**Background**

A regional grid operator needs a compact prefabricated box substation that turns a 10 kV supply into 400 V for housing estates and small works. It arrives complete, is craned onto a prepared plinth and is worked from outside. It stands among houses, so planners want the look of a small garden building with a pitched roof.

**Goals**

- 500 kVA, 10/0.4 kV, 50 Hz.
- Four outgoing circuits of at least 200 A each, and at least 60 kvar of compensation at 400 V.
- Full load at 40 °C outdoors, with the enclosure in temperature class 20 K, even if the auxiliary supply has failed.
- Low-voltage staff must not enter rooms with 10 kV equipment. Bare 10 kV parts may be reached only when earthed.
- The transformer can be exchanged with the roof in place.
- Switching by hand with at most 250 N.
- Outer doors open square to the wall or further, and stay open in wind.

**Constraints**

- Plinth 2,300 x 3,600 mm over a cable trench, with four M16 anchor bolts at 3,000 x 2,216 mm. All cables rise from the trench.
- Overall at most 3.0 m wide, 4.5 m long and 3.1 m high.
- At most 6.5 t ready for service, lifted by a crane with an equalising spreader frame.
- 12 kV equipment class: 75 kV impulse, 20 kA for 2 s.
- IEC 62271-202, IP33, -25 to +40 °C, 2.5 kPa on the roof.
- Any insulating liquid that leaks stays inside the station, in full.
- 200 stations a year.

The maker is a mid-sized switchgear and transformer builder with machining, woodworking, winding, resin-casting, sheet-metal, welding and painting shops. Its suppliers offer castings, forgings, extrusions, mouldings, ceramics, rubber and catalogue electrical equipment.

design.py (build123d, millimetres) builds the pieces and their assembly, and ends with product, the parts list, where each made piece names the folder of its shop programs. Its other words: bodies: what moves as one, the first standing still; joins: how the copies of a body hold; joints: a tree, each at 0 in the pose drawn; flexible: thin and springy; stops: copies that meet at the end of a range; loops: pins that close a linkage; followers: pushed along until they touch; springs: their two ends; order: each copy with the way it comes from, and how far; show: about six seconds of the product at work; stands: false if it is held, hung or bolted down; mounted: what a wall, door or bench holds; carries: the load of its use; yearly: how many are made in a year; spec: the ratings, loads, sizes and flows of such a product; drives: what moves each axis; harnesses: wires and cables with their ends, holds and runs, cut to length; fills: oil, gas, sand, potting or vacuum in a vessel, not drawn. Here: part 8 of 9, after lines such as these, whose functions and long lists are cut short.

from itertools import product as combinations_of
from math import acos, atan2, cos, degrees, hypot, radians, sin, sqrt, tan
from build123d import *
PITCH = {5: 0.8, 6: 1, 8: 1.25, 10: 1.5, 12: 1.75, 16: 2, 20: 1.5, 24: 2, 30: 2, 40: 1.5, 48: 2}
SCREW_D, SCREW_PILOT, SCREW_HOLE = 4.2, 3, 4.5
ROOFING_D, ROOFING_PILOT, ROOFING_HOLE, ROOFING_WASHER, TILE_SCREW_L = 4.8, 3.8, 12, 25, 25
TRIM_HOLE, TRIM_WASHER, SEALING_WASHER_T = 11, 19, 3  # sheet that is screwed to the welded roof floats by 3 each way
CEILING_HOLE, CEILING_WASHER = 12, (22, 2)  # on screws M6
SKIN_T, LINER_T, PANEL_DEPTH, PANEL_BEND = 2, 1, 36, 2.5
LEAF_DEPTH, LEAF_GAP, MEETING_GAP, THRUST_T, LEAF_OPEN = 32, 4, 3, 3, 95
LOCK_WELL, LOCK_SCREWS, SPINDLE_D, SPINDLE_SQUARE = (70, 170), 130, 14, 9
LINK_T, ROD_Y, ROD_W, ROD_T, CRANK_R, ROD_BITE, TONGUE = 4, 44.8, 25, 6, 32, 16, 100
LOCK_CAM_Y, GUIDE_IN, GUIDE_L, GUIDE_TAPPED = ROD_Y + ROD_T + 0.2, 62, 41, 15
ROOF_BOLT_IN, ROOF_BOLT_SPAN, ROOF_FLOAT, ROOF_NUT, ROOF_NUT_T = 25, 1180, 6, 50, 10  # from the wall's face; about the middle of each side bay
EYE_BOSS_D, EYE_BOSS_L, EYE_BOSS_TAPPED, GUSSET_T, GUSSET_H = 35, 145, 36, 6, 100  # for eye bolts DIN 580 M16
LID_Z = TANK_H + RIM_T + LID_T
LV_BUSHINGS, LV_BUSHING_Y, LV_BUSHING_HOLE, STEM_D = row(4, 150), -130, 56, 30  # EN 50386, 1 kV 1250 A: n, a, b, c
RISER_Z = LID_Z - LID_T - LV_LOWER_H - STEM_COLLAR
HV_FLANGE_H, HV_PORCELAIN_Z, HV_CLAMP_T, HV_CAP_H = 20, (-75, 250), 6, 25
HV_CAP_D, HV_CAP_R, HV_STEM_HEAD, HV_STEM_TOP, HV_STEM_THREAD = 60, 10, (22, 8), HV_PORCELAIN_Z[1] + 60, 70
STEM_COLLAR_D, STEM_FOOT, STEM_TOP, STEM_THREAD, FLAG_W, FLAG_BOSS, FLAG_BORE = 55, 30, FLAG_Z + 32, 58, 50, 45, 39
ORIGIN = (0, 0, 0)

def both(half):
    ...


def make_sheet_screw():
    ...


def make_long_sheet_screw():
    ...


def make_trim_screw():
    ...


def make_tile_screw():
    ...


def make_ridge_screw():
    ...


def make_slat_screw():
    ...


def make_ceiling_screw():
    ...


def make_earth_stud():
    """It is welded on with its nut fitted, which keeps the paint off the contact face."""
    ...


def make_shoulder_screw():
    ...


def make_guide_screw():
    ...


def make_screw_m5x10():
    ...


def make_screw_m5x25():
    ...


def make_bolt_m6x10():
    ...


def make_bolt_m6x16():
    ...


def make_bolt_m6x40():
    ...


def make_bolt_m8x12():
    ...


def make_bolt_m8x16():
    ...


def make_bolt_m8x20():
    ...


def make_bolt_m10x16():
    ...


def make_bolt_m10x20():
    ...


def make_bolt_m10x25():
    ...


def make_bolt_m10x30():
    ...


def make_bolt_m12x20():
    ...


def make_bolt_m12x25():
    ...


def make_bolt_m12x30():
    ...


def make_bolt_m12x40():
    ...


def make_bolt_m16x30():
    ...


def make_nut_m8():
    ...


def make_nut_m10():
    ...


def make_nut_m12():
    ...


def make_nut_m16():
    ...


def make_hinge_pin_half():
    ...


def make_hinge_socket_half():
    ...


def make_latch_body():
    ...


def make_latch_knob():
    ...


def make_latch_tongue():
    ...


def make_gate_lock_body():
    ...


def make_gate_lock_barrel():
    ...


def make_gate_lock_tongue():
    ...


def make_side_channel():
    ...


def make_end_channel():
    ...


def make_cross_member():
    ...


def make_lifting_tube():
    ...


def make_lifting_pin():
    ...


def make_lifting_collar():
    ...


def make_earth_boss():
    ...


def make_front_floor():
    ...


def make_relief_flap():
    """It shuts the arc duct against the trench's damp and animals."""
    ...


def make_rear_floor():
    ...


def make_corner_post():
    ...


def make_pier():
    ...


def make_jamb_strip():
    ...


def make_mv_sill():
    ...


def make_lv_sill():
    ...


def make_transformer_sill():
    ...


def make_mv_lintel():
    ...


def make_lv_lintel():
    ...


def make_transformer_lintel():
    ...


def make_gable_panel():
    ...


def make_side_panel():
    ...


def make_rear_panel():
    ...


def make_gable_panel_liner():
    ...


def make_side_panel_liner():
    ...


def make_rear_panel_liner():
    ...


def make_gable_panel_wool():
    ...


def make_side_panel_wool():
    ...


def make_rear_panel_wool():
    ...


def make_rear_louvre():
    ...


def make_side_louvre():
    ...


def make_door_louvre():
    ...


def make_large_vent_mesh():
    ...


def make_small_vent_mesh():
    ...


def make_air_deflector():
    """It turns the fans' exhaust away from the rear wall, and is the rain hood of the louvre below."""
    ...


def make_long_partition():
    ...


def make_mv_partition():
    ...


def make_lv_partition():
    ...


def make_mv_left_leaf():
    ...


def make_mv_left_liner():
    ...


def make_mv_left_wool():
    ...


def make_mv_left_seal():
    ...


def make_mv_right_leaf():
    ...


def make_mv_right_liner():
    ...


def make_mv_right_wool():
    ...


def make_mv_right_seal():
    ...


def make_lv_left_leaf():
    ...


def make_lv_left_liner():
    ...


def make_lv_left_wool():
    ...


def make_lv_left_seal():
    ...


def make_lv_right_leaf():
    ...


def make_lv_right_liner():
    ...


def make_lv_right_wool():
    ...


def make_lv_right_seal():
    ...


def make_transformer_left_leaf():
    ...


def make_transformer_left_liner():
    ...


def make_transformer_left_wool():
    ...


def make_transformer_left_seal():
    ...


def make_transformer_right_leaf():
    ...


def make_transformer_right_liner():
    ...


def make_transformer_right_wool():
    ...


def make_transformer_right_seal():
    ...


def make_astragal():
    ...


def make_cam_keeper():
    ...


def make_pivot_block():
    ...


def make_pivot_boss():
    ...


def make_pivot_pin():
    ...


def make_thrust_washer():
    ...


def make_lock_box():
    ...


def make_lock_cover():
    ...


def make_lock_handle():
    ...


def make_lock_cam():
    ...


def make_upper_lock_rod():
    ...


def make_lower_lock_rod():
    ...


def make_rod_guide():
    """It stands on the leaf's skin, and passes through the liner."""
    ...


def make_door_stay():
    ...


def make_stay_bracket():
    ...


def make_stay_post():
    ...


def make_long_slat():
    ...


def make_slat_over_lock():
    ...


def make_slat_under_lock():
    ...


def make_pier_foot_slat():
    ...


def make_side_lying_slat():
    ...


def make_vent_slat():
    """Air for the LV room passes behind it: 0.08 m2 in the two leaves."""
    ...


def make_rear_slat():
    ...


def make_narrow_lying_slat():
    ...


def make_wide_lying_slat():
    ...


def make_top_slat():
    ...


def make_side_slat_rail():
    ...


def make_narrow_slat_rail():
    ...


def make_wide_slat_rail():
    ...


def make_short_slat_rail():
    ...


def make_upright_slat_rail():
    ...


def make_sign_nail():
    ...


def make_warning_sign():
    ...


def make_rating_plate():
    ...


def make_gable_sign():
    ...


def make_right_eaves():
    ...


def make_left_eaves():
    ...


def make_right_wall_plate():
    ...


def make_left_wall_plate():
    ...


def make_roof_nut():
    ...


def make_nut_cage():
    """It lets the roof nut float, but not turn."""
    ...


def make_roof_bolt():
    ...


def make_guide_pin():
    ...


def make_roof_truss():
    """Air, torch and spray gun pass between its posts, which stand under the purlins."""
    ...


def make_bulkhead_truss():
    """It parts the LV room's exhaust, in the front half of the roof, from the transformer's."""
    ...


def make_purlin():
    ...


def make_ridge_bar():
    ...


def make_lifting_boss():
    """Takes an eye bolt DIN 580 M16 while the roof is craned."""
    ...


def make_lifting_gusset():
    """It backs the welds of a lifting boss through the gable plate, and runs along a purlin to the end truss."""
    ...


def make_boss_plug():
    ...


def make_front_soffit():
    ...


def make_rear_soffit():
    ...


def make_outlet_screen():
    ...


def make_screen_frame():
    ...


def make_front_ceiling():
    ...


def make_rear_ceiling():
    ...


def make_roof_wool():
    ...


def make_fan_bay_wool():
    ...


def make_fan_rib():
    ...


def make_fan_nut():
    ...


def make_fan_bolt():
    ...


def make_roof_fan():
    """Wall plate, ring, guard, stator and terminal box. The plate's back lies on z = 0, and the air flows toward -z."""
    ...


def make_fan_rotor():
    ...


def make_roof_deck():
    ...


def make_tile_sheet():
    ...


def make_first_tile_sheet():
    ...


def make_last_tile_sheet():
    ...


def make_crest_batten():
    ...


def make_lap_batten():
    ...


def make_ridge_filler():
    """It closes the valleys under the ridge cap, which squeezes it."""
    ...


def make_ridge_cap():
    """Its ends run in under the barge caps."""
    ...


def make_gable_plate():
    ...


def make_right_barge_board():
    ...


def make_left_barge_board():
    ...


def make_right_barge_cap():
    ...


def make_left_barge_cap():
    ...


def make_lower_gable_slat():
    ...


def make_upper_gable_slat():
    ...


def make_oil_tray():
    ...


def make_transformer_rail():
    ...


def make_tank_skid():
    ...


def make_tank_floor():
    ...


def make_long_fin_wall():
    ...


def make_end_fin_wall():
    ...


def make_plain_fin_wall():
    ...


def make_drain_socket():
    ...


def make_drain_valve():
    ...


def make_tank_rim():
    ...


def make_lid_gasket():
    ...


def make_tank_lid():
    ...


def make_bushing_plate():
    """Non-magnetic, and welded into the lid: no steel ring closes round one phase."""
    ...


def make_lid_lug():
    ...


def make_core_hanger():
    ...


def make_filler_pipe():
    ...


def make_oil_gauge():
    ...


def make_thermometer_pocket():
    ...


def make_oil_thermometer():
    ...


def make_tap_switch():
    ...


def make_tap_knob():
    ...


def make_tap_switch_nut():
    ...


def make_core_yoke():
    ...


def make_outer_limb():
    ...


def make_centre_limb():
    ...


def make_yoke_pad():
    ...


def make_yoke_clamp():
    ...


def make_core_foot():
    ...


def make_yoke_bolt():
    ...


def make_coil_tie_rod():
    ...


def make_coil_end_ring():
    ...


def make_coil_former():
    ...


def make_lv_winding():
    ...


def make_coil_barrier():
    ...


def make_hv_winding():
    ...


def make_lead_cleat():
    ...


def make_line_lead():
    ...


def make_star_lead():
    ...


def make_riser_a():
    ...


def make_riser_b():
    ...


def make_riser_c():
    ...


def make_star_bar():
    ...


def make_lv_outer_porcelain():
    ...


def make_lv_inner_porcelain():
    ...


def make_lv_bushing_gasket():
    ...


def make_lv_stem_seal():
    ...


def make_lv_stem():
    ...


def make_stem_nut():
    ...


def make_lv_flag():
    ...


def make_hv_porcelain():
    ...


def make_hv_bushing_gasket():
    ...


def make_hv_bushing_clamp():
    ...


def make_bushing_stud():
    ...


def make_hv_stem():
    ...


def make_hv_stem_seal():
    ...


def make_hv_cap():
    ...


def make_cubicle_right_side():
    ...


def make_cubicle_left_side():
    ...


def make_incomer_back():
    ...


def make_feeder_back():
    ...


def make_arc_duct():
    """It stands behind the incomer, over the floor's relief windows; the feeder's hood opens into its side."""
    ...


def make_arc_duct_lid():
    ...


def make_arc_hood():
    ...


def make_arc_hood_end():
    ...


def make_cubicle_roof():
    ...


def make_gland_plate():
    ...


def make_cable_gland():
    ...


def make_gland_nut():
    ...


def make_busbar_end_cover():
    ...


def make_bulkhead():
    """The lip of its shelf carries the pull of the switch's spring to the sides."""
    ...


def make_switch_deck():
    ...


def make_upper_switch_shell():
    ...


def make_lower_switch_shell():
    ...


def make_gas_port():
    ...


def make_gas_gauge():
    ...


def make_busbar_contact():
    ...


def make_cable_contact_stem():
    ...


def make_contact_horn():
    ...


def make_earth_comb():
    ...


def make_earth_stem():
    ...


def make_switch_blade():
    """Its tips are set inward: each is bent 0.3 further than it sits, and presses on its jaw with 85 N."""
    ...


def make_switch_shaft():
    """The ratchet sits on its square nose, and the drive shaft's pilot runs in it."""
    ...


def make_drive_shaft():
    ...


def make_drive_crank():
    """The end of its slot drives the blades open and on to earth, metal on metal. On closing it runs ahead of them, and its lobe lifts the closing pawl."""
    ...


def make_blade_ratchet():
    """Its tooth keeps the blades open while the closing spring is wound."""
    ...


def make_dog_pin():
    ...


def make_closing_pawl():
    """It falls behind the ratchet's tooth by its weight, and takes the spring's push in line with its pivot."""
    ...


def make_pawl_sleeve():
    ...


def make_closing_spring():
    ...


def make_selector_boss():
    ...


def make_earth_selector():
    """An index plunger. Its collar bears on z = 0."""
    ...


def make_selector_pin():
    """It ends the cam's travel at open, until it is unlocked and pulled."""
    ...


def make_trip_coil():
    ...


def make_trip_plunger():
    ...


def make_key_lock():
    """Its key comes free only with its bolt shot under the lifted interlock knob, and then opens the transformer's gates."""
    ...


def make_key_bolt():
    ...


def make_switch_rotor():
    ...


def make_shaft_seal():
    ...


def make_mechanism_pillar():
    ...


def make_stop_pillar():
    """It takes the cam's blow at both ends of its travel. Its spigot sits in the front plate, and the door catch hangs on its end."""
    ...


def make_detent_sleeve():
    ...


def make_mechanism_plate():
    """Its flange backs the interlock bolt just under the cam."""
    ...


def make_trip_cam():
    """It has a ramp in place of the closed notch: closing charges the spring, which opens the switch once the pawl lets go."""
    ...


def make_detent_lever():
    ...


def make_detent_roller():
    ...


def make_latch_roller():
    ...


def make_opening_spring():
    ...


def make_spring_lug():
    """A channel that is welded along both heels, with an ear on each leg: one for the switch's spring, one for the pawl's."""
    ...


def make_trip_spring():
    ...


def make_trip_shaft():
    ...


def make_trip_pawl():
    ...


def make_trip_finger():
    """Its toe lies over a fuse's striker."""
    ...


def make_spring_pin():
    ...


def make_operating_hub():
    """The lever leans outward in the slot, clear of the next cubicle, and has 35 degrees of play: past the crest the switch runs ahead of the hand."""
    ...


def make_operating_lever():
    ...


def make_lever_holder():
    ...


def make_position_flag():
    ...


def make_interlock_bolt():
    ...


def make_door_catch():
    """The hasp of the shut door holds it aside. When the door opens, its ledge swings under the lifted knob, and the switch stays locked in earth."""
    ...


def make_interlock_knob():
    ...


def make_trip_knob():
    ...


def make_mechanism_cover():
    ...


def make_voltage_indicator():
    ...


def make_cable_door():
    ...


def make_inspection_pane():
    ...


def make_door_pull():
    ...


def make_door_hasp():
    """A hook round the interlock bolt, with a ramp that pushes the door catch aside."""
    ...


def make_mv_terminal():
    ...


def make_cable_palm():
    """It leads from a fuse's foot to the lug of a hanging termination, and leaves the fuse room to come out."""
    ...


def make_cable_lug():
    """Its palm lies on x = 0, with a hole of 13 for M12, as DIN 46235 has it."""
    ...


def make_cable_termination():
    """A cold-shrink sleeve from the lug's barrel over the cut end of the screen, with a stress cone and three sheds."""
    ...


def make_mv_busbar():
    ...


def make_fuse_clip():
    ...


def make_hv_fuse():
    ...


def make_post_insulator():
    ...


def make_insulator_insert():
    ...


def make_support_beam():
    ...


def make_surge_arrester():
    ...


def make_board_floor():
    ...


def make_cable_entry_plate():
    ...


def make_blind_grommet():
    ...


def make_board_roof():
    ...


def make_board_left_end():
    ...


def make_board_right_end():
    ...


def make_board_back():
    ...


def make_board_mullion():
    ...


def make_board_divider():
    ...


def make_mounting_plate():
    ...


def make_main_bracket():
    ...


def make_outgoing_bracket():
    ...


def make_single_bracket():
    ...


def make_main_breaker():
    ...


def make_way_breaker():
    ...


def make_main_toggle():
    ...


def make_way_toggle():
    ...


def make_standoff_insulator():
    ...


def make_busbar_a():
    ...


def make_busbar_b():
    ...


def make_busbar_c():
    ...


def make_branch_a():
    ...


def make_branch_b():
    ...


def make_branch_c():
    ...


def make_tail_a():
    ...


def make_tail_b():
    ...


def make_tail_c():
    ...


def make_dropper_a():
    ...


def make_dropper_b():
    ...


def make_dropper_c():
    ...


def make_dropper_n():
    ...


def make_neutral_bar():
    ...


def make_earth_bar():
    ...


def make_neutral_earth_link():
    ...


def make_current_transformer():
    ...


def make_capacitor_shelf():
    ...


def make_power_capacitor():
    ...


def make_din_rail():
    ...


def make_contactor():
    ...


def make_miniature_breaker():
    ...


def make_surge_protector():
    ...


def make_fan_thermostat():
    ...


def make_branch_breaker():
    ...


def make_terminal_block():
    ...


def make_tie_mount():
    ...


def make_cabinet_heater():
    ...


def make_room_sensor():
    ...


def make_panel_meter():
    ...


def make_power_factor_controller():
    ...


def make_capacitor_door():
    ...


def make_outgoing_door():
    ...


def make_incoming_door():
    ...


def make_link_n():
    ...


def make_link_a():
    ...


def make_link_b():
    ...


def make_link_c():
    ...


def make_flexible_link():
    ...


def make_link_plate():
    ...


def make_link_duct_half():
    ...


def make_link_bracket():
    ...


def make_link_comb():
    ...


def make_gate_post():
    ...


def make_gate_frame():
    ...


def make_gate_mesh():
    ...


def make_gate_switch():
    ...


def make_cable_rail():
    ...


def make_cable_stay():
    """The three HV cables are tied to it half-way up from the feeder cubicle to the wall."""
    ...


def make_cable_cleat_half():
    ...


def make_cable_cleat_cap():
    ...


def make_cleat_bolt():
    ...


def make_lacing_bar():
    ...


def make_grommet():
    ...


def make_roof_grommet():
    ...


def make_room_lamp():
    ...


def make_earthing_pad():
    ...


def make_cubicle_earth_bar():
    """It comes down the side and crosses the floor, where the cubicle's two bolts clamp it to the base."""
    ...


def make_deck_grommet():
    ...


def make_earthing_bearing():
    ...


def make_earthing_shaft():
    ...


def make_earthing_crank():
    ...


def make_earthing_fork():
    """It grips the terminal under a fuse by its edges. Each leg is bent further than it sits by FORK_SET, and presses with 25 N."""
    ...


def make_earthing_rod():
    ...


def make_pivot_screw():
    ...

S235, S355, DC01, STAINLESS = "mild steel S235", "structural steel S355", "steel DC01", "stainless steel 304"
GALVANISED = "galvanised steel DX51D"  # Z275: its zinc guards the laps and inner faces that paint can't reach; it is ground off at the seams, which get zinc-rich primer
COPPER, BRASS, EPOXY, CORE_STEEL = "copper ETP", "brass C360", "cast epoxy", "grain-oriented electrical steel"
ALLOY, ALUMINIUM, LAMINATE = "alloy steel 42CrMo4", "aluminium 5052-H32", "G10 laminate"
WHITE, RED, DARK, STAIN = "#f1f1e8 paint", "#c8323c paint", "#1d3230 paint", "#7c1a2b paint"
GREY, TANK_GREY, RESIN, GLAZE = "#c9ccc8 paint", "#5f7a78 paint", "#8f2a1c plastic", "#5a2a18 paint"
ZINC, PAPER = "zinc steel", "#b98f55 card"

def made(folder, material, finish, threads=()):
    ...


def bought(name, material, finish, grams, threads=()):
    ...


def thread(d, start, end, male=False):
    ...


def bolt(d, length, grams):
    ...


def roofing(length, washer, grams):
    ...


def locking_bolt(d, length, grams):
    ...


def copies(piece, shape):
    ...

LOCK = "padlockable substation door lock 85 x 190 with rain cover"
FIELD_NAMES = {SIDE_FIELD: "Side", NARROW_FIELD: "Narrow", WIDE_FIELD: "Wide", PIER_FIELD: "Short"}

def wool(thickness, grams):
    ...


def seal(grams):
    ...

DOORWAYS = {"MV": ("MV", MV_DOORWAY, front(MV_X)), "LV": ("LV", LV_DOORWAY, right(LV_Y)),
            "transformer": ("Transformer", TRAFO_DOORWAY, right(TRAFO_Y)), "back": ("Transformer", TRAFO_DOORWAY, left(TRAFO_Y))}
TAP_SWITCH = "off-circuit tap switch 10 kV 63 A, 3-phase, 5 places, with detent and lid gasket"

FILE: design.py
def on_all_doorways(joint, value):
    return {f"{name} {joint}": value for name in DOORWAYS}


INNER_DOORS = ["feeder door", "capacitor door", "outgoing door", "incoming door", "transformer gate"]

PLATE_FAN = "plate axial fan 250 with external rotor motor, finger guard and thermal cut-out, 230 V 50 W, 1400 rpm, 900 m3/h"
WELD_ON_HINGE = "weld-on lift-off hinge 80 x 14"
SELECTOR = "key-locking index plunger with return spring, pin 16, M24 x 2"  # the incomer's key is kept by whoever isolates the far end of the supply cable
SHUNT_TRIP = "shunt trip solenoid 230 V 250 VA for 1 s, 120 N over 5 mm"
KEY_INTERLOCK, GATE_LOCK = "trapped-key bolt interlock, key free with the bolt shot", "trapped-key cam lock 22 mm, key free only when locked, keyed alike with the bolt interlock"
BOLT_GRAMS = {6: {10: 7, 16: 8, 40: 13}, 8: {12: 15, 16: 17, 20: 19}, 10: {16: 26, 20: 29, 25: 32, 30: 35}, 12: {20: 42, 25: 47, 30: 52, 40: 61}, 16: {30: 104}}

if __name__ == "__main__":
    assembly = Compound(children=[
        *copies("Side channel", make_side_channel()),  # Side channel
        *copies("Cross member", make_cross_member()),  # Cross member
        *copies("End channel", make_end_channel()),  # End channel
        *copies("Lifting tube", make_lifting_tube()),  # Lifting tube
        *copies("Front floor", make_front_floor()),  # Front floor
        *copies("Rear floor", make_rear_floor()),  # Rear floor
        *copies("Earthing pad", make_earthing_pad()),  # Earthing pad
        *copies("Oil tray", make_oil_tray()),  # Oil tray
        *copies("Transformer rail", make_transformer_rail()),  # Transformer rail
        *copies("Corner post", make_corner_post()),  # Corner post
        *copies("Pier", make_pier()),  # Pier
        *copies("Short slat rail", make_short_slat_rail()),  # Short slat rail
        *copies("Gable panel", make_gable_panel()),  # Gable panel
        *copies("Wide slat rail", make_wide_slat_rail()),  # Wide slat rail
        *copies("Upright slat rail", make_upright_slat_rail()),  # Upright slat rail
        *copies("Gable panel wool", make_gable_panel_wool()),  # Gable panel wool
        *copies("Gable panel liner", make_gable_panel_liner()),  # Gable panel liner
        *copies("Side panel", make_side_panel()),  # Side panel
        *copies("Side slat rail", make_side_slat_rail()),  # Side slat rail
        *copies("Side panel wool", make_side_panel_wool()),  # Side panel wool
        *copies("Side panel liner", make_side_panel_liner()),  # Side panel liner
        *copies("Rear panel", make_rear_panel()),  # Rear panel
        *copies("Narrow slat rail", make_narrow_slat_rail()),  # Narrow slat rail
        *copies("Rear panel wool", make_rear_panel_wool()),  # Rear panel wool
        *copies("Rear panel liner", make_rear_panel_liner()),  # Rear panel liner
        *copies("Jamb strip", make_jamb_strip()),  # Jamb strip
        *copies("MV sill", make_mv_sill()),  # MV sill
        *copies("Pivot boss", make_pivot_boss()),  # Pivot boss
        *copies("MV lintel", make_mv_lintel()),  # MV lintel
        *copies("Stay bracket", make_stay_bracket()),  # Stay bracket
        *copies("Earth stud", make_earth_stud()),  # Earth stud
        *copies("LV sill", make_lv_sill()),  # LV sill
        *copies("LV lintel", make_lv_lintel()),  # LV lintel
        *copies("Transformer sill", make_transformer_sill()),  # Transformer sill
        *copies("Transformer lintel", make_transformer_lintel()),  # Transformer lintel
        *copies("MV partition", make_mv_partition()),  # MV partition
        *copies("LV partition", make_lv_partition()),  # LV partition
        *copies("Long partition", make_long_partition()),  # Long partition
        *copies("Cable rail", make_cable_rail()),  # Cable rail
        *copies("Cable stay", make_cable_stay()),  # Cable stay
        *copies("Link bracket", make_link_bracket()),  # Link bracket
        *copies("Link duct half", make_link_duct_half()),  # Link duct half
        *copies("Lacing bar", make_lacing_bar()),  # Lacing bar
        *copies("Lever holder", make_lever_holder()),  # Lever holder
        *copies("Earth boss", make_earth_boss()),  # Earth boss
        *copies("Bolt M12x20", make_bolt_m12x20()),  # Bolt M12x20
        *copies("Gate post", make_gate_post()),  # Gate post
        *copies("Hinge pin half", make_hinge_pin_half()),  # Hinge pin half
        *copies("Long slat", make_long_slat()),  # Long slat
        *copies("Wide lying slat", make_wide_lying_slat()),  # Wide lying slat
        *copies("Side lying slat", make_side_lying_slat()),  # Side lying slat
        *copies("Side louvre", make_side_louvre()),  # Side louvre
        *copies("Small vent mesh", make_small_vent_mesh()),  # Small vent mesh
        *copies("Sheet screw", make_sheet_screw()),  # Sheet screw
        *copies("Rear slat", make_rear_slat()),  # Rear slat
        *copies("Rear louvre", make_rear_louvre()),  # Rear louvre
        *copies("Large vent mesh", make_large_vent_mesh()),  # Large vent mesh
        *copies("Air deflector", make_air_deflector()),  # Air deflector
        *copies("Trim screw", make_trim_screw()),  # Trim screw
        *copies("Pier foot slat", make_pier_foot_slat()),  # Pier foot slat
        *copies("Top slat", make_top_slat()),  # Top slat
        *copies("Slat screw", make_slat_screw()),  # Slat screw
        *copies("Lifting pin", make_lifting_pin()),  # Lifting pin
        *copies("Lifting collar", make_lifting_collar()),  # Lifting collar
        *copies("Bolt M8x16", make_bolt_m8x16()),  # Bolt M8x16
        *copies("Tank floor", make_tank_floor()),  # Tank floor
        *copies("Tank skid", make_tank_skid()),  # Tank skid
        *copies("End fin wall", make_end_fin_wall()),  # End fin wall
        *copies("Plain fin wall", make_plain_fin_wall()),  # Plain fin wall
        *copies("Long fin wall", make_long_fin_wall()),  # Long fin wall
        *copies("Tank rim", make_tank_rim()),  # Tank rim
        *copies("Lid gasket", make_lid_gasket()),  # Lid gasket
        *copies("Drain socket", make_drain_socket()),  # Drain socket
        *copies("Drain valve", make_drain_valve()),  # Drain valve
        *copies("Core yoke", make_core_yoke()),  # Core yoke
        *copies("Yoke pad", make_yoke_pad()),  # Yoke pad
        *copies("Yoke clamp", make_yoke_clamp()),  # Yoke clamp
        *copies("Yoke bolt", make_yoke_bolt()),  # Yoke bolt
        *copies("Nut M16", make_nut_m16()),  # Nut M16
        *copies("Core foot", make_core_foot()),  # Core foot
        *copies("Bolt M10x30", make_bolt_m10x30()),  # Bolt M10x30
        *copies("Centre limb", make_centre_limb()),  # Centre limb
        *copies("Outer limb", make_outer_limb()),  # Outer limb
        *copies("LV winding", make_lv_winding()),  # LV winding
        *copies("Line lead", make_line_lead()),  # Line lead
        *copies("Star lead", make_star_lead()),  # Star lead
        *copies("Coil former", make_coil_former()),  # Coil former
        *copies("Coil barrier", make_coil_barrier()),  # Coil barrier
        *copies("HV winding", make_hv_winding()),  # HV winding
        *copies("Coil end ring", make_coil_end_ring()),  # Coil end ring
        *copies("Coil tie rod", make_coil_tie_rod()),  # Coil tie rod
        *copies("Nut M12", make_nut_m12()),  # Nut M12
        *copies("Lead cleat", make_lead_cleat()),  # Lead cleat
        *copies("Bolt M12x40", make_bolt_m12x40()),  # Bolt M12x40
        *copies("Tank lid", make_tank_lid()),  # Tank lid
        *copies("Bushing plate", make_bushing_plate()),  # Bushing plate
        *copies("Core hanger", make_core_hanger()),  # Core hanger
        *copies("Lid lug", make_lid_lug()),  # Lid lug
        *copies("Filler pipe", make_filler_pipe()),  # Filler pipe
        *copies("Thermometer pocket", make_thermometer_pocket()),  # Thermometer pocket
        *copies("Bushing stud", make_bushing_stud()),  # Bushing stud
        *copies("HV bushing gasket", make_hv_bushing_gasket()),  # HV bushing gasket
        *copies("HV porcelain", make_hv_porcelain()),  # HV porcelain
        *copies("HV bushing clamp", make_hv_bushing_clamp()),  # HV bushing clamp
        *copies("Nut M10", make_nut_m10()),  # Nut M10
        *copies("HV stem", make_hv_stem()),  # HV stem
        *copies("HV stem seal", make_hv_stem_seal()),  # HV stem seal
        *copies("HV cap", make_hv_cap()),  # HV cap
        *copies("LV bushing gasket", make_lv_bushing_gasket()),  # LV bushing gasket
        *copies("LV outer porcelain", make_lv_outer_porcelain()),  # LV outer porcelain
        *copies("LV inner porcelain", make_lv_inner_porcelain()),  # LV inner porcelain
        *copies("LV stem", make_lv_stem()),  # LV stem
        *copies("LV stem seal", make_lv_stem_seal()),  # LV stem seal
        *copies("Stem nut", make_stem_nut()),  # Stem nut
        *copies("LV flag", make_lv_flag()),  # LV flag
        *copies("Tap switch", make_tap_switch()),  # Tap switch
        *copies("Tap knob", make_tap_knob()),  # Tap knob
        *copies("Tap switch nut", make_tap_switch_nut()),  # Tap switch nut
        *copies("Oil thermometer", make_oil_thermometer()),  # Oil thermometer
        *copies("Oil gauge", make_oil_gauge()),  # Oil gauge
        *copies("Star bar", make_star_bar()),  # Star bar
        *copies("Riser A", make_riser_a()),  # Riser A
        *copies("Riser B", make_riser_b()),  # Riser B
        *copies("Riser C", make_riser_c()),  # Riser C
        *copies("Bolt M10x25", make_bolt_m10x25()),  # Bolt M10x25
        *copies("Bolt M16x30", make_bolt_m16x30()),  # Bolt M16x30
        *copies("Gland plate", make_gland_plate()),  # Gland plate
        *copies("Cubicle left side", make_cubicle_left_side()),  # Cubicle left side
        *copies("Earthing bearing", make_earthing_bearing()),  # Earthing bearing
        *copies("Switch deck", make_switch_deck()),  # Switch deck
        *copies("Support beam", make_support_beam()),  # Support beam
        *copies("Bulkhead", make_bulkhead()),  # Bulkhead
        *copies("Mechanism pillar", make_mechanism_pillar()),  # Mechanism pillar
        *copies("Stop pillar", make_stop_pillar()),  # Stop pillar
        *copies("Spring lug", make_spring_lug()),  # Spring lug
        *copies("Cubicle right side", make_cubicle_right_side()),  # Cubicle right side
        *copies("Cubicle roof", make_cubicle_roof()),  # Cubicle roof
        *copies("Grommet", make_grommet()),  # Grommet
        *copies("Deck grommet", make_deck_grommet()),  # Deck grommet
        *copies("Roof grommet", make_roof_grommet()),  # Roof grommet
        *copies("Cubicle earth bar", make_cubicle_earth_bar()),  # Cubicle earth bar
        *copies("Bolt M12x25", make_bolt_m12x25()),  # Bolt M12x25
        *copies("Cable contact stem", make_cable_contact_stem()),  # Cable contact stem
        *copies("Contact horn", make_contact_horn()),  # Contact horn
        *copies("Lower switch shell", make_lower_switch_shell()),  # Lower switch shell
        *copies("Switch shaft", make_switch_shaft()),  # Switch shaft
        *copies("Switch blade", make_switch_blade()),  # Switch blade
        *copies("Switch rotor", make_switch_rotor()),  # Switch rotor
        *copies("Shaft seal", make_shaft_seal()),  # Shaft seal
        *copies("Earth comb", make_earth_comb()),  # Earth comb
        *copies("Earth stem", make_earth_stem()),  # Earth stem
        *copies("Busbar contact", make_busbar_contact()),  # Busbar contact
        *copies("Gas port", make_gas_port()),  # Gas port
        *copies("Upper switch shell", make_upper_switch_shell()),  # Upper switch shell
        *copies("Bolt M8x12", make_bolt_m8x12()),  # Bolt M8x12
        *copies("Bolt M6x40", make_bolt_m6x40()),  # Bolt M6x40
        *copies("MV terminal", make_mv_terminal()),  # MV terminal
        *copies("Insulator insert", make_insulator_insert()),  # Insulator insert
        *copies("Post insulator", make_post_insulator()),  # Post insulator
        *copies("Cable palm", make_cable_palm()),  # Cable palm
        *copies("Bolt M12x30", make_bolt_m12x30()),  # Bolt M12x30
        *copies("Fuse clip", make_fuse_clip()),  # Fuse clip
        *copies("MV busbar", make_mv_busbar()),  # MV busbar
        *copies("Trip shaft", make_trip_shaft()),  # Trip shaft
        *copies("Trip pawl", make_trip_pawl()),  # Trip pawl
        *copies("Spring pin", make_spring_pin()),  # Spring pin
        *copies("Latch roller", make_latch_roller()),  # Latch roller
        *copies("Trip finger", make_trip_finger()),  # Trip finger
        *copies("Trip spring", make_trip_spring()),  # Trip spring
        *copies("Blade ratchet", make_blade_ratchet()),  # Blade ratchet
        *copies("Dog pin", make_dog_pin()),  # Dog pin
        *copies("Closing pawl", make_closing_pawl()),  # Closing pawl
        *copies("Pawl sleeve", make_pawl_sleeve()),  # Pawl sleeve
        *copies("Drive shaft", make_drive_shaft()),  # Drive shaft
        *copies("Drive crank", make_drive_crank()),  # Drive crank
        *copies("Closing spring", make_closing_spring()),  # Closing spring
        *copies("Trip cam", make_trip_cam()),  # Trip cam
        *copies("Detent lever", make_detent_lever()),  # Detent lever
        *copies("Detent roller", make_detent_roller()),  # Detent roller
        *copies("Detent sleeve", make_detent_sleeve()),  # Detent sleeve
        *copies("Opening spring", make_opening_spring()),  # Opening spring
        *copies("Mechanism plate", make_mechanism_plate()),  # Mechanism plate
        *copies("Selector boss", make_selector_boss()),  # Selector boss
        *copies("Trip plunger", make_trip_plunger()),  # Trip plunger
        *copies("Trip coil", make_trip_coil()),  # Trip coil
        *copies("Screw M5x10", make_screw_m5x10()),  # Screw M5x10
        *copies("Bolt M8x20", make_bolt_m8x20()),  # Bolt M8x20
        *copies("Door catch", make_door_catch()),  # Door catch
        *copies("Shoulder screw", make_shoulder_screw()),  # Shoulder screw
        *copies("Operating hub", make_operating_hub()),  # Operating hub
        *copies("Position flag", make_position_flag()),  # Position flag
        *copies("Bolt M10x20", make_bolt_m10x20()),  # Bolt M10x20
        *copies("Gas gauge", make_gas_gauge()),  # Gas gauge
        *copies("Earth selector", make_earth_selector()),  # Earth selector
        *copies("Selector pin", make_selector_pin()),  # Selector pin
        *copies("Earthing shaft", make_earthing_shaft()),  # Earthing shaft
        *copies("Earthing crank", make_earthing_crank()),  # Earthing crank
        *copies("Earthing fork", make_earthing_fork()),  # Earthing fork
        *copies("Earthing rod", make_earthing_rod()),  # Earthing rod
        *copies("Pivot screw", make_pivot_screw()),  # Pivot screw
        *copies("Feeder back", make_feeder_back()),  # Feeder back
        *copies("Arc hood", make_arc_hood()),  # Arc hood
        *copies("Arc hood end", make_arc_hood_end()),  # Arc hood end
        *copies("Cable gland", make_cable_gland()),  # Cable gland
        *copies("Gland nut", make_gland_nut()),  # Gland nut
        *copies("Surge arrester", make_surge_arrester()),  # Surge arrester
        *copies("Incomer back", make_incomer_back()),  # Incomer back
        *copies("Arc duct", make_arc_duct()),  # Arc duct
        *copies("Arc duct lid", make_arc_duct_lid()),  # Arc duct lid
        *copies("Relief flap", make_relief_flap()),  # Relief flap
        *copies("HV fuse", make_hv_fuse()),  # HV fuse
        *copies("Nut M8", make_nut_m8()),  # Nut M8
        *copies("Cable lug", make_cable_lug()),  # Cable lug
        *copies("Cable termination", make_cable_termination()),  # Cable termination
        *copies("Board floor", make_board_floor()),  # Board floor
        *copies("Capacitor shelf", make_capacitor_shelf()),  # Capacitor shelf
        *copies("Board left end", make_board_left_end()),  # Board left end
        *copies("Board right end", make_board_right_end()),  # Board right end
        *copies("Board mullion", make_board_mullion()),  # Board mullion
        *copies("Board divider", make_board_divider()),  # Board divider
        *copies("Board roof", make_board_roof()),  # Board roof

        *copies("Cable entry plate", make_cable_entry_plate()),  # Cable entry plate
        *copies("Blind grommet", make_blind_grommet()),  # Blind grommet
        *copies("Power capacitor", make_power_capacitor()),  # Power capacitor
        *copies("Mounting plate", make_mounting_plate()),  # Mounting plate
        *copies("Main bracket", make_main_bracket()),  # Main bracket
        *copies("Outgoing bracket", make_outgoing_bracket()),  # Outgoing bracket
        *copies("Single bracket", make_single_bracket()),  # Single bracket
        *copies("Standoff insulator", make_standoff_insulator()),  # Standoff insulator
        *copies("Bolt M10x16", make_bolt_m10x16()),  # Bolt M10x16
        *copies("Busbar A", make_busbar_a()),  # Busbar A
        *copies("Busbar B", make_busbar_b()),  # Busbar B
        *copies("Busbar C", make_busbar_c()),  # Busbar C
        *copies("Main breaker", make_main_breaker()),  # Main breaker
        *copies("Main toggle", make_main_toggle()),  # Main toggle
        *copies("Screw M5x25", make_screw_m5x25()),  # Screw M5x25
        *copies("Way breaker", make_way_breaker()),  # Way breaker
        *copies("Way toggle", make_way_toggle()),  # Way toggle
        *copies("Branch A", make_branch_a()),  # Branch A
        *copies("Tail A", make_tail_a()),  # Tail A
        *copies("Current transformer", make_current_transformer()),  # Current transformer
        *copies("Dropper A", make_dropper_a()),  # Dropper A
        *copies("Branch B", make_branch_b()),  # Branch B
        *copies("Tail B", make_tail_b()),  # Tail B
        *copies("Dropper B", make_dropper_b()),  # Dropper B
        *copies("Branch C", make_branch_c()),  # Branch C
        *copies("Tail C", make_tail_c()),  # Tail C
        *copies("Dropper C", make_dropper_c()),  # Dropper C
        *copies("DIN rail", make_din_rail()),  # DIN rail
        *copies("Contactor", make_contactor()),  # Contactor
        *copies("Branch breaker", make_branch_breaker()),  # Branch breaker
        *copies("Surge protector", make_surge_protector()),  # Surge protector
        *copies("Miniature breaker", make_miniature_breaker()),  # Miniature breaker
        *copies("Fan thermostat", make_fan_thermostat()),  # Fan thermostat
        *copies("Terminal block", make_terminal_block()),  # Terminal block
        *copies("Cabinet heater", make_cabinet_heater()),  # Cabinet heater
        *copies("Board back", make_board_back()),  # Board back
        *copies("Neutral bar", make_neutral_bar()),  # Neutral bar
        *copies("Earth bar", make_earth_bar()),  # Earth bar
        *copies("Neutral earth link", make_neutral_earth_link()),  # Neutral earth link
        *copies("Dropper N", make_dropper_n()),  # Dropper N
        *copies("Bolt M6x10", make_bolt_m6x10()),  # Bolt M6x10
        *copies("Link plate", make_link_plate()),  # Link plate
        *copies("Long sheet screw", make_long_sheet_screw()),  # Long sheet screw
        *copies("Link N", make_link_n()),  # Link N
        *copies("Link A", make_link_a()),  # Link A
        *copies("Link B", make_link_b()),  # Link B
        *copies("Link C", make_link_c()),  # Link C
        *copies("Link comb", make_link_comb()),  # Link comb
        *copies("Bolt M6x16", make_bolt_m6x16()),  # Bolt M6x16
        *copies("Flexible link", make_flexible_link()),  # Flexible link
        *copies("Capacitor door", make_capacitor_door()),  # Capacitor door
        *copies("Hinge socket half", make_hinge_socket_half()),  # Hinge socket half
        *copies("Power factor controller", make_power_factor_controller()),  # Power factor controller
        *copies("Tie mount", make_tie_mount()),  # Tie mount
        *copies("Latch body", make_latch_body()),  # Latch body
        *copies("Latch knob", make_latch_knob()),  # Latch knob
        *copies("Latch tongue", make_latch_tongue()),  # Latch tongue
        *copies("Outgoing door", make_outgoing_door()),  # Outgoing door
        *copies("Incoming door", make_incoming_door()),  # Incoming door
        *copies("Panel meter", make_panel_meter()),  # Panel meter
        *copies("Gate switch", make_gate_switch()),  # Gate switch
        *copies("Cable cleat half", make_cable_cleat_half()),  # Cable cleat half
        *copies("Cable cleat cap", make_cable_cleat_cap()),  # Cable cleat cap
        *copies("Cleat bolt", make_cleat_bolt()),  # Cleat bolt
        *copies("Room lamp", make_room_lamp()),  # Room lamp
        *copies("Room sensor", make_room_sensor()),  # Room sensor
        *copies("Busbar end cover", make_busbar_end_cover()),  # Busbar end cover
        *copies("Cable door", make_cable_door()),  # Cable door
        *copies("Door hasp", make_door_hasp()),  # Door hasp
        *copies("Door pull", make_door_pull()),  # Door pull
        *copies("Inspection pane", make_inspection_pane()),  # Inspection pane
        *copies("Interlock bolt", make_interlock_bolt()),  # Interlock bolt
        *copies("Mechanism cover", make_mechanism_cover()),  # Mechanism cover
        *copies("Key lock", make_key_lock()),  # Key lock
        *copies("Key bolt", make_key_bolt()),  # Key bolt
        *copies("Voltage indicator", make_voltage_indicator()),  # Voltage indicator
        *copies("Interlock knob", make_interlock_knob()),  # Interlock knob
        *copies("Trip knob", make_trip_knob()),  # Trip knob
        *copies("Operating lever", make_operating_lever()),  # Operating lever
        *copies("Right eaves", make_right_eaves()),  # Right eaves
        *copies("Right wall plate", make_right_wall_plate()),  # Right wall plate
        *copies("Guide pin", make_guide_pin()),  # Guide pin
        *copies("Roof nut", make_roof_nut()),  # Roof nut
        *copies("Nut cage", make_nut_cage()),  # Nut cage
        *copies("Roof truss", make_roof_truss()),  # Roof truss
        *copies("Bulkhead truss", make_bulkhead_truss()),  # Bulkhead truss
        *copies("Left eaves", make_left_eaves()),  # Left eaves
        *copies("Left wall plate", make_left_wall_plate()),  # Left wall plate
        *copies("Purlin", make_purlin()),  # Purlin
        *copies("Ridge bar", make_ridge_bar()),  # Ridge bar
        *copies("Roof deck", make_roof_deck()),  # Roof deck
        *copies("Lifting gusset", make_lifting_gusset()),  # Lifting gusset
        *copies("Gable plate", make_gable_plate()),  # Gable plate
        *copies("Lifting boss", make_lifting_boss()),  # Lifting boss
        *copies("Right barge board", make_right_barge_board()),  # Right barge board
        *copies("Left barge board", make_left_barge_board()),  # Left barge board
        *copies("Front soffit", make_front_soffit()),  # Front soffit
        *copies("Rear soffit", make_rear_soffit()),  # Rear soffit
        *copies("Upper gable slat", make_upper_gable_slat()),  # Upper gable slat
        *copies("Lower gable slat", make_lower_gable_slat()),  # Lower gable slat
        *copies("Gable sign", make_gable_sign()),  # Gable sign
        *copies("Front ceiling", make_front_ceiling()),  # Front ceiling
        *copies("Fan rib", make_fan_rib()),  # Fan rib
        *copies("Fan nut", make_fan_nut()),  # Fan nut
        *copies("Roof wool", make_roof_wool()),  # Roof wool
        *copies("Fan bay wool", make_fan_bay_wool()),  # Fan bay wool
        *copies("Ceiling screw", make_ceiling_screw()),  # Ceiling screw
        *copies("Rear ceiling", make_rear_ceiling()),  # Rear ceiling
        *copies("Roof fan", make_roof_fan()),  # Roof fan
        *copies("Fan rotor", make_fan_rotor()),  # Fan rotor
        *copies("Fan bolt", make_fan_bolt()),  # Fan bolt
        *copies("Outlet screen", make_outlet_screen()),  # Outlet screen
        *copies("Screen frame", make_screen_frame()),  # Screen frame
        *copies("Crest batten", make_crest_batten()),  # Crest batten
        *copies("Lap batten", make_lap_batten()),  # Lap batten
        *copies("First tile sheet", make_first_tile_sheet()),  # First tile sheet
        *copies("Tile sheet", make_tile_sheet()),  # Tile sheet
        *copies("Last tile sheet", make_last_tile_sheet()),  # Last tile sheet
        *copies("Tile screw", make_tile_screw()),  # Tile screw
        *copies("Ridge filler", make_ridge_filler()),  # Ridge filler
        *copies("Ridge cap", make_ridge_cap()),  # Ridge cap
        *copies("Ridge screw", make_ridge_screw()),  # Ridge screw
        *copies("Right barge cap", make_right_barge_cap()),  # Right barge cap
        *copies("Left barge cap", make_left_barge_cap()),  # Left barge cap
        *copies("Boss plug", make_boss_plug()),  # Boss plug
        *copies("Roof bolt", make_roof_bolt()),  # Roof bolt
        *copies("MV left leaf", make_mv_left_leaf()),  # MV left leaf
        *copies("Pivot block", make_pivot_block()),  # Pivot block
        *copies("Stay post", make_stay_post()),  # Stay post
        *copies("MV left wool", make_mv_left_wool()),  # MV left wool
        *copies("MV left liner", make_mv_left_liner()),  # MV left liner
        *copies("Astragal", make_astragal()),  # Astragal
        *copies("Cam keeper", make_cam_keeper()),  # Cam keeper
        *copies("Narrow lying slat", make_narrow_lying_slat()),  # Narrow lying slat
        *copies("MV left seal", make_mv_left_seal()),  # MV left seal
        *copies("Thrust washer", make_thrust_washer()),  # Thrust washer
        *copies("Pivot pin", make_pivot_pin()),  # Pivot pin
        *copies("Door stay", make_door_stay()),  # Door stay
        *copies("MV right leaf", make_mv_right_leaf()),  # MV right leaf
        *copies("Rod guide", make_rod_guide()),  # Rod guide
        *copies("MV right wool", make_mv_right_wool()),  # MV right wool
        *copies("MV right liner", make_mv_right_liner()),  # MV right liner
        *copies("Slat under lock", make_slat_under_lock()),  # Slat under lock
        *copies("Slat over lock", make_slat_over_lock()),  # Slat over lock
        *copies("Warning sign", make_warning_sign()),  # Warning sign
        *copies("Sign nail", make_sign_nail()),  # Sign nail
        *copies("MV right seal", make_mv_right_seal()),  # MV right seal
        *copies("Lock box", make_lock_box()),  # Lock box
        *copies("Lock cover", make_lock_cover()),  # Lock cover
        *copies("Lock handle", make_lock_handle()),  # Lock handle
        *copies("Upper lock rod", make_upper_lock_rod()),  # Upper lock rod
        *copies("Guide screw", make_guide_screw()),  # Guide screw
        *copies("Lower lock rod", make_lower_lock_rod()),  # Lower lock rod
        *copies("Lock cam", make_lock_cam()),  # Lock cam
        *copies("LV left leaf", make_lv_left_leaf()),  # LV left leaf
        *copies("LV left wool", make_lv_left_wool()),  # LV left wool
        *copies("LV left liner", make_lv_left_liner()),  # LV left liner
        *copies("Vent slat", make_vent_slat()),  # Vent slat
        *copies("Door louvre", make_door_louvre()),  # Door louvre
        *copies("LV left seal", make_lv_left_seal()),  # LV left seal
        *copies("LV right leaf", make_lv_right_leaf()),  # LV right leaf
        *copies("LV right wool", make_lv_right_wool()),  # LV right wool
        *copies("LV right liner", make_lv_right_liner()),  # LV right liner
        *copies("LV right seal", make_lv_right_seal()),  # LV right seal
        *copies("Gate frame", make_gate_frame()),  # Gate frame
        *copies("Gate mesh", make_gate_mesh()),  # Gate mesh
        *copies("Gate lock body", make_gate_lock_body()),  # Gate lock body
        *copies("Gate lock barrel", make_gate_lock_barrel()),  # Gate lock barrel
        *copies("Gate lock tongue", make_gate_lock_tongue()),  # Gate lock tongue
        *copies("Transformer left leaf", make_transformer_left_leaf()),  # Transformer left leaf
        *copies("Transformer left wool", make_transformer_left_wool()),  # Transformer left wool
        *copies("Transformer left liner", make_transformer_left_liner()),  # Transformer left liner
        *copies("Rating plate", make_rating_plate()),  # Rating plate
        *copies("Transformer left seal", make_transformer_left_seal()),  # Transformer left seal
        *copies("Transformer right leaf", make_transformer_right_leaf()),  # Transformer right leaf
        *copies("Transformer right wool", make_transformer_right_wool()),  # Transformer right wool
        *copies("Transformer right liner", make_transformer_right_liner()),  # Transformer right liner
        *copies("Transformer right seal", make_transformer_right_seal()),  # Transformer right seal
    ])


def made_alike(material, finish, *pieces):
    return {piece: made(piece.lower().replace(" ", "_"), material, finish) for piece in pieces}


def tapping(length, grams):
    cutting = {"male": True, "d": SCREW_D, "pitch": -1.4, "from": list(ORIGIN), "to": [0, 0, -length]}
    return bought(f"pan head tapping screw ST{SCREW_D} x {length}, ISO 7049, zinc plated", "steel", ZINC, grams, [cutting])


def screw(name, d, length, grams):
    return bought(name, "steel, class 8.8", ZINC, grams, [thread(d, ORIGIN, (0, 0, -length), True)])


def device(name, grams, finish="light grey plastic", threads=()):
    return bought(name, "PA6 V0", finish, grams, threads)


product = {
    "name": "Compact prefabricated box substation",
    "yearly": 200,
    "pieces": {
        # Base and house
        **made_alike(S235, DARK, "Side channel", "End channel", "Cross member", "Lifting tube", "Earthing pad"),
        **made_alike(S235, WHITE, "Front floor", "Rear floor", "Oil tray", "Transformer rail", "Pivot boss", "Pivot block", "Stay bracket", "Stay post", "Rod guide", "Cable stay", "Lacing bar", "Lever holder"),
        **made_alike(DC01, WHITE, "Long partition", "MV partition", "LV partition", "Cable rail", "Link bracket", "Link duct half", "Gate post", "Air deflector"),
        **made_alike(GALVANISED, WHITE, "Corner post", "Pier", "Jamb strip", "Astragal",
                     *[f"{kind} {piece}" for kind in ("MV", "LV", "Transformer") for piece in ("sill", "lintel", "left leaf", "left liner", "right leaf", "right liner")],
                     *[f"{kind} panel{liner}" for kind in ("Gable", "Side", "Rear") for liner in ("", " liner")], *[f"{kind} slat rail" for kind in (*FIELD_NAMES.values(), "Upright")]),
        **made_alike("pine", STAIN, "Long slat", "Slat over lock", "Slat under lock", "Pier foot slat", "Side lying slat", "Narrow lying slat", "Wide lying slat", "Top slat", "Vent slat", "Rear slat"),
        **made_alike(S235, ZINC, "Lock cam", "Door stay"),
        **made_alike(S355, ZINC, "Lifting pin", "Upper lock rod", "Lower lock rod"),
        **made_alike(STAINLESS, "stainless steel", "Pivot pin", "Cam keeper", "Rating plate"),
        "Lifting collar": made("lifting_collar", S355, WHITE),
        "Thrust washer": made("thrust_washer", BRASS, "brass"),
        "Warning sign": made("warning_sign", ALUMINIUM, "aluminium"),
        "Gate frame": made("gate_frame", DC01, "yellow paint"),
        **{f"{kind} panel wool": wool(33, grams) for kind, grams in (("Gable", 3100), ("Side", 3350), ("Rear", 2550))},
        **{f"{kind} {side} wool": wool(29, grams) for kind, grams in (("MV", 2350), ("LV", 2800), ("Transformer", 2700)) for side in ("left", "right")},
        **{f"{kind} {side} seal": seal(grams) for kind in ("MV", "LV", "Transformer") for side, grams in (("left", 250), ("right", 390))},
        "Rear louvre": bought("weather louvre 600 x 600 x 36", "aluminium", WHITE, 2600),
        "Side louvre": bought("weather louvre 520 x 330 x 36", "aluminium", WHITE, 1350),
        "Door louvre": bought("weather louvre 520 x 330 x 32", "aluminium", WHITE, 1200),
        "Large vent mesh": bought("woven stainless insect mesh 2 mm, 640 x 640", STAINLESS, "dark grey paint", 590),
        "Small vent mesh": bought("woven stainless insect mesh 2 mm, 560 x 370", STAINLESS, "dark grey paint", 300),
        "Lock box": bought(LOCK, "aluminium", "aluminium", 330, [thread(5, (0, LEAF_DEPTH - LINER_T, z), (0, LEAF_DEPTH - LINER_T - 11, z)) for z in both(LOCK_SCREWS / 2)]),
        "Lock cover": bought(LOCK, "aluminium", "aluminium", 80),
        "Lock handle": bought(LOCK, STAINLESS, "stainless steel", 150, [thread(6, (0, LOCK_CAM_Y + LINK_T, 0), (0, LOCK_CAM_Y - 10, 0))]),
        "Gate mesh": bought("welded wire mesh 15 x 15 x 3, cut to size", "steel", "yellow paint", 10000),
        "Gate switch": device("safety door switch 230 V 6 A, IP67", 120, "red plastic"),
        "Room lamp": bought("LED bulkhead lamp 230 V 10 W, IP65", "PC", "white plastic", 450),
        "Room sensor": device("room temperature sensor Pt100 in a wall housing", 60),
        # Roof
        **made_alike(DC01, RED, "Right eaves", "Left eaves", "Nut cage", "Gable plate", "Right barge board", "Left barge board", "Right barge cap", "Left barge cap",
                     "Front soffit", "Rear soffit", "Front ceiling", "Rear ceiling", "Screen frame", "Ridge cap"),
        **made_alike(S235, RED, "Right wall plate", "Left wall plate", "Guide pin", "Roof truss", "Bulkhead truss", "Purlin", "Ridge bar", "Roof deck", "Lifting gusset", "Fan rib"),
        **made_alike("ASA", "#b5474a plastic", "First tile sheet", "Tile sheet", "Last tile sheet"),
        **made_alike(GALVANISED, RED, "Crest batten", "Lap batten"),
        **made_alike("pine", STAIN, "Upper gable slat", "Lower gable slat"),
        "Gable sign": made("gable_sign", ALUMINIUM, "#ee3450 paint"),
        "Relief flap": made("relief_flap", GALVANISED, ZINC),
        "Roof nut": made("roof_nut", S235, ZINC, [thread(10, ORIGIN, (0, 0, ROOF_NUT_T))]),
        "Lifting boss": made("lifting_boss", S235, RED, [thread(16, ORIGIN, (0, 0, 2 * PITCH[16] - EYE_BOSS_TAPPED))]),
        "Roof fan": bought(PLATE_FAN, "galvanised steel", "black paint", 3000),
        "Fan rotor": bought(PLATE_FAN, "galvanised steel", "dark grey paint", 1100),
        "Outlet screen": bought("woven stainless insect mesh 2 mm, 690 x 130", STAINLESS, "dark grey paint", 130),
        "Roof wool": bought("foil-wrapped rock wool slab 50 mm, 60 kg/m3, cut to size", "mineral wool", "#c9b46a felt", 4300),
        "Fan bay wool": bought("foil-wrapped rock wool slab 50 mm, 60 kg/m3, cut to size and grooved", "mineral wool", "#c9b46a felt", 3100),
        "Ridge filler": bought("self-adhesive profile filler for 219 x 35 waves, 25 wide", "closed-cell EPDM foam", "black rubber", 230),
        "Boss plug": bought("screw plug M16 with sealing lip, hexagon socket 8", "PA6", "#c8323c plastic", 6, [thread(16, ORIGIN, (0, 0, -16), True)]),
        "Trim screw": roofing(16, TRIM_WASHER, 5),
        "Tile screw": roofing(TILE_SCREW_L, ROOFING_WASHER, 8),
        "Ridge screw": roofing(TILE_SCREW_L, TRIM_WASHER, 6),
        "Ceiling screw": screw("hex screw M6 x 12 with captive washer 22 and locking patch, zinc plated", 6, 12 - CEILING_WASHER[1], 10),
        "Fan nut": {"bought": "CLINCH M6"},
        "Fan bolt": locking_bolt(6, 12, 8),
        "Roof bolt": locking_bolt(10, 25, 32),
        # Transformer
        **made_alike(S235, TANK_GREY, "Tank floor", "Tank skid", "Tank rim", "Tank lid", "Lid lug", "Drain socket", "Filler pipe", "Thermometer pocket", "Yoke clamp"),
        **made_alike(DC01, TANK_GREY, "Long fin wall", "End fin wall", "Plain fin wall"),
        **made_alike(CORE_STEEL, "dark grey paint", "Core yoke", "Centre limb", "Outer limb"),
        **made_alike("copper winding", "copper", "LV winding", "HV winding"),
        **made_alike("insulation winding", PAPER, "Coil former", "Coil barrier"),
        **made_alike("laminated pressboard", PAPER, "Coil end ring", "Lead cleat"),
        **made_alike(COPPER, "copper", "Line lead", "Star lead", "Star bar", "Riser A", "Riser B", "Riser C"),
        **made_alike("porcelain", GLAZE, "HV porcelain", "LV outer porcelain", "LV inner porcelain"),
        **made_alike("rubber NBR", "black rubber", "Lid gasket", "HV bushing gasket", "HV stem seal", "LV bushing gasket", "LV stem seal"),
        "Yoke pad": made("yoke_pad", "pressboard", PAPER),
        "Core foot": made("core_foot", LAMINATE, "#b9c48a plastic"),
        "Core hanger": made("core_hanger", S235, "steel"),
        "Bushing plate": made("bushing_plate", STAINLESS, TANK_GREY),
        "HV bushing clamp": made("hv_bushing_clamp", STAINLESS, "stainless steel"),
        "HV stem": made("hv_stem", "brass C260", "brass", [thread(12, (0, 0, HV_STEM_TOP), (0, 0, HV_STEM_TOP - HV_STEM_THREAD), True)]),
        "HV cap": made("hv_cap", BRASS, "brass", [thread(12, ORIGIN, (0, 0, HV_CAP_H))]),
        "LV stem": made("lv_stem", COPPER, "tin", [thread(STEM_D, (0, 0, STEM_TOP), (0, 0, STEM_TOP - STEM_THREAD), True),
                                                   thread(STEM_D, (0, 0, RISER_Z - LID_Z - STEM_FOOT), (0, 0, RISER_Z - LID_Z - 5), True)]),
        "LV flag": made("lv_flag", BRASS, "tin", [thread(STEM_D, ORIGIN, (0, 0, FLAG_BORE))]),
        "Drain valve": bought("oil drain and sampling valve M20 x 1.5", "brass", "brass", 500, [thread(20, ORIGIN, (0, 0, -16), True)]),
        "Oil gauge": bought("oil level gauge with pressure relief valve 0.3 bar, M48 x 2", "aluminium", "aluminium", 800, [thread(48, ORIGIN, (0, 0, -20), True)]),
        "Oil thermometer": bought("dial thermometer 120 C with trip contact 230 V 2 A, M20 x 1.5", STAINLESS, "stainless steel", 600, [thread(20, ORIGIN, (0, 0, -14), True)]),
        "Tap switch": bought(TAP_SWITCH, "PA6-GF30", "black plastic", 1400, [thread(40, ORIGIN, (0, 0, 25), True)]),
        "Tap knob": bought(TAP_SWITCH, "PA6-GF30", "red plastic", 60),
        "Tap switch nut": bought("dial nut M40 x 1.5 of the tap switch", "aluminium", "aluminium", 65, [thread(40, ORIGIN, (0, 0, 14))]),
        "Yoke bolt": bolt(16, 220, 400),
        "Coil tie rod": screw("threaded rod M12 x 520, class 8.8", 12, 520, 380),
        "Bushing stud": bought("weld stud M10 x 45, ISO 13918", "steel", "steel", 28, [thread(10, (0, 0, 45), (0, 0, 3), True)]),
        "Stem nut": bought("thin nut M30 x 2, brass", "brass", "brass", 140, [thread(STEM_D, ORIGIN, (0, 0, 15))]),
        # MV switchgear
        **made_alike(DC01, GREY, "Cubicle left side", "Cubicle right side", "Cubicle roof", "Feeder back", "Incomer back", "Busbar end cover", "Cable door", "Mechanism cover", "Bulkhead", "Support beam", "Door pull",
                     "Arc duct", "Arc duct lid", "Arc hood", "Arc hood end"),
        **made_alike(S235, GREY, "Switch deck", "Door hasp", "Earthing bearing"),
        **made_alike(S355, GREY, "Mechanism pillar", "Spring lug"),
        **made_alike(S355, ZINC, "Mechanism plate", "Detent lever", "Trip pawl", "Door catch", "Operating hub", "Earthing shaft", "Earthing crank", "Earthing rod",
                     "Drive shaft", "Drive crank", "Selector boss", "Pawl sleeve"),
        **made_alike(ALLOY, "blackened steel", "Trip cam", "Blade ratchet", "Closing pawl"),
        **made_alike(ALLOY, ZINC, "Switch shaft", "Operating lever"),
        **made_alike("spring steel", "blackened steel", "Opening spring", "Trip spring", "Closing spring"),
        **made_alike(EPOXY, RESIN, "Upper switch shell", "Lower switch shell", "Switch rotor", "Post insulator"),
        **made_alike(COPPER, "silver", "Busbar contact", "Cable contact stem", "Contact horn", "Earth comb", "Earth stem"),
        **made_alike("copper CuCr1Zr", "silver", "Switch blade", "Earthing fork"),
        **made_alike(COPPER, "tin", "MV busbar", "MV terminal", "Cable palm", "Cubicle earth bar"),
        **made_alike(BRASS, "brass", "Gas port", "Insulator insert", "Detent sleeve"),
        **made_alike(LAMINATE, "#b9c48a plastic", "Trip finger", "Cable cleat half", "Cable cleat cap", "Link plate", "Link comb"),
        "Trip shaft": made("trip_shaft", "pultruded GRP", "#b9c48a plastic"),
        "Stop pillar": made("stop_pillar", ALLOY, GREY),
        "Position flag": made("position_flag", DC01, "yellow paint"),
        "Fuse clip": made("fuse_clip", "beryllium copper", "silver") | {"flexible": True},
        "Gland plate": made("gland_plate", STAINLESS, "stainless steel"),
        "Inspection pane": made("inspection_pane", "PC", "clear"),
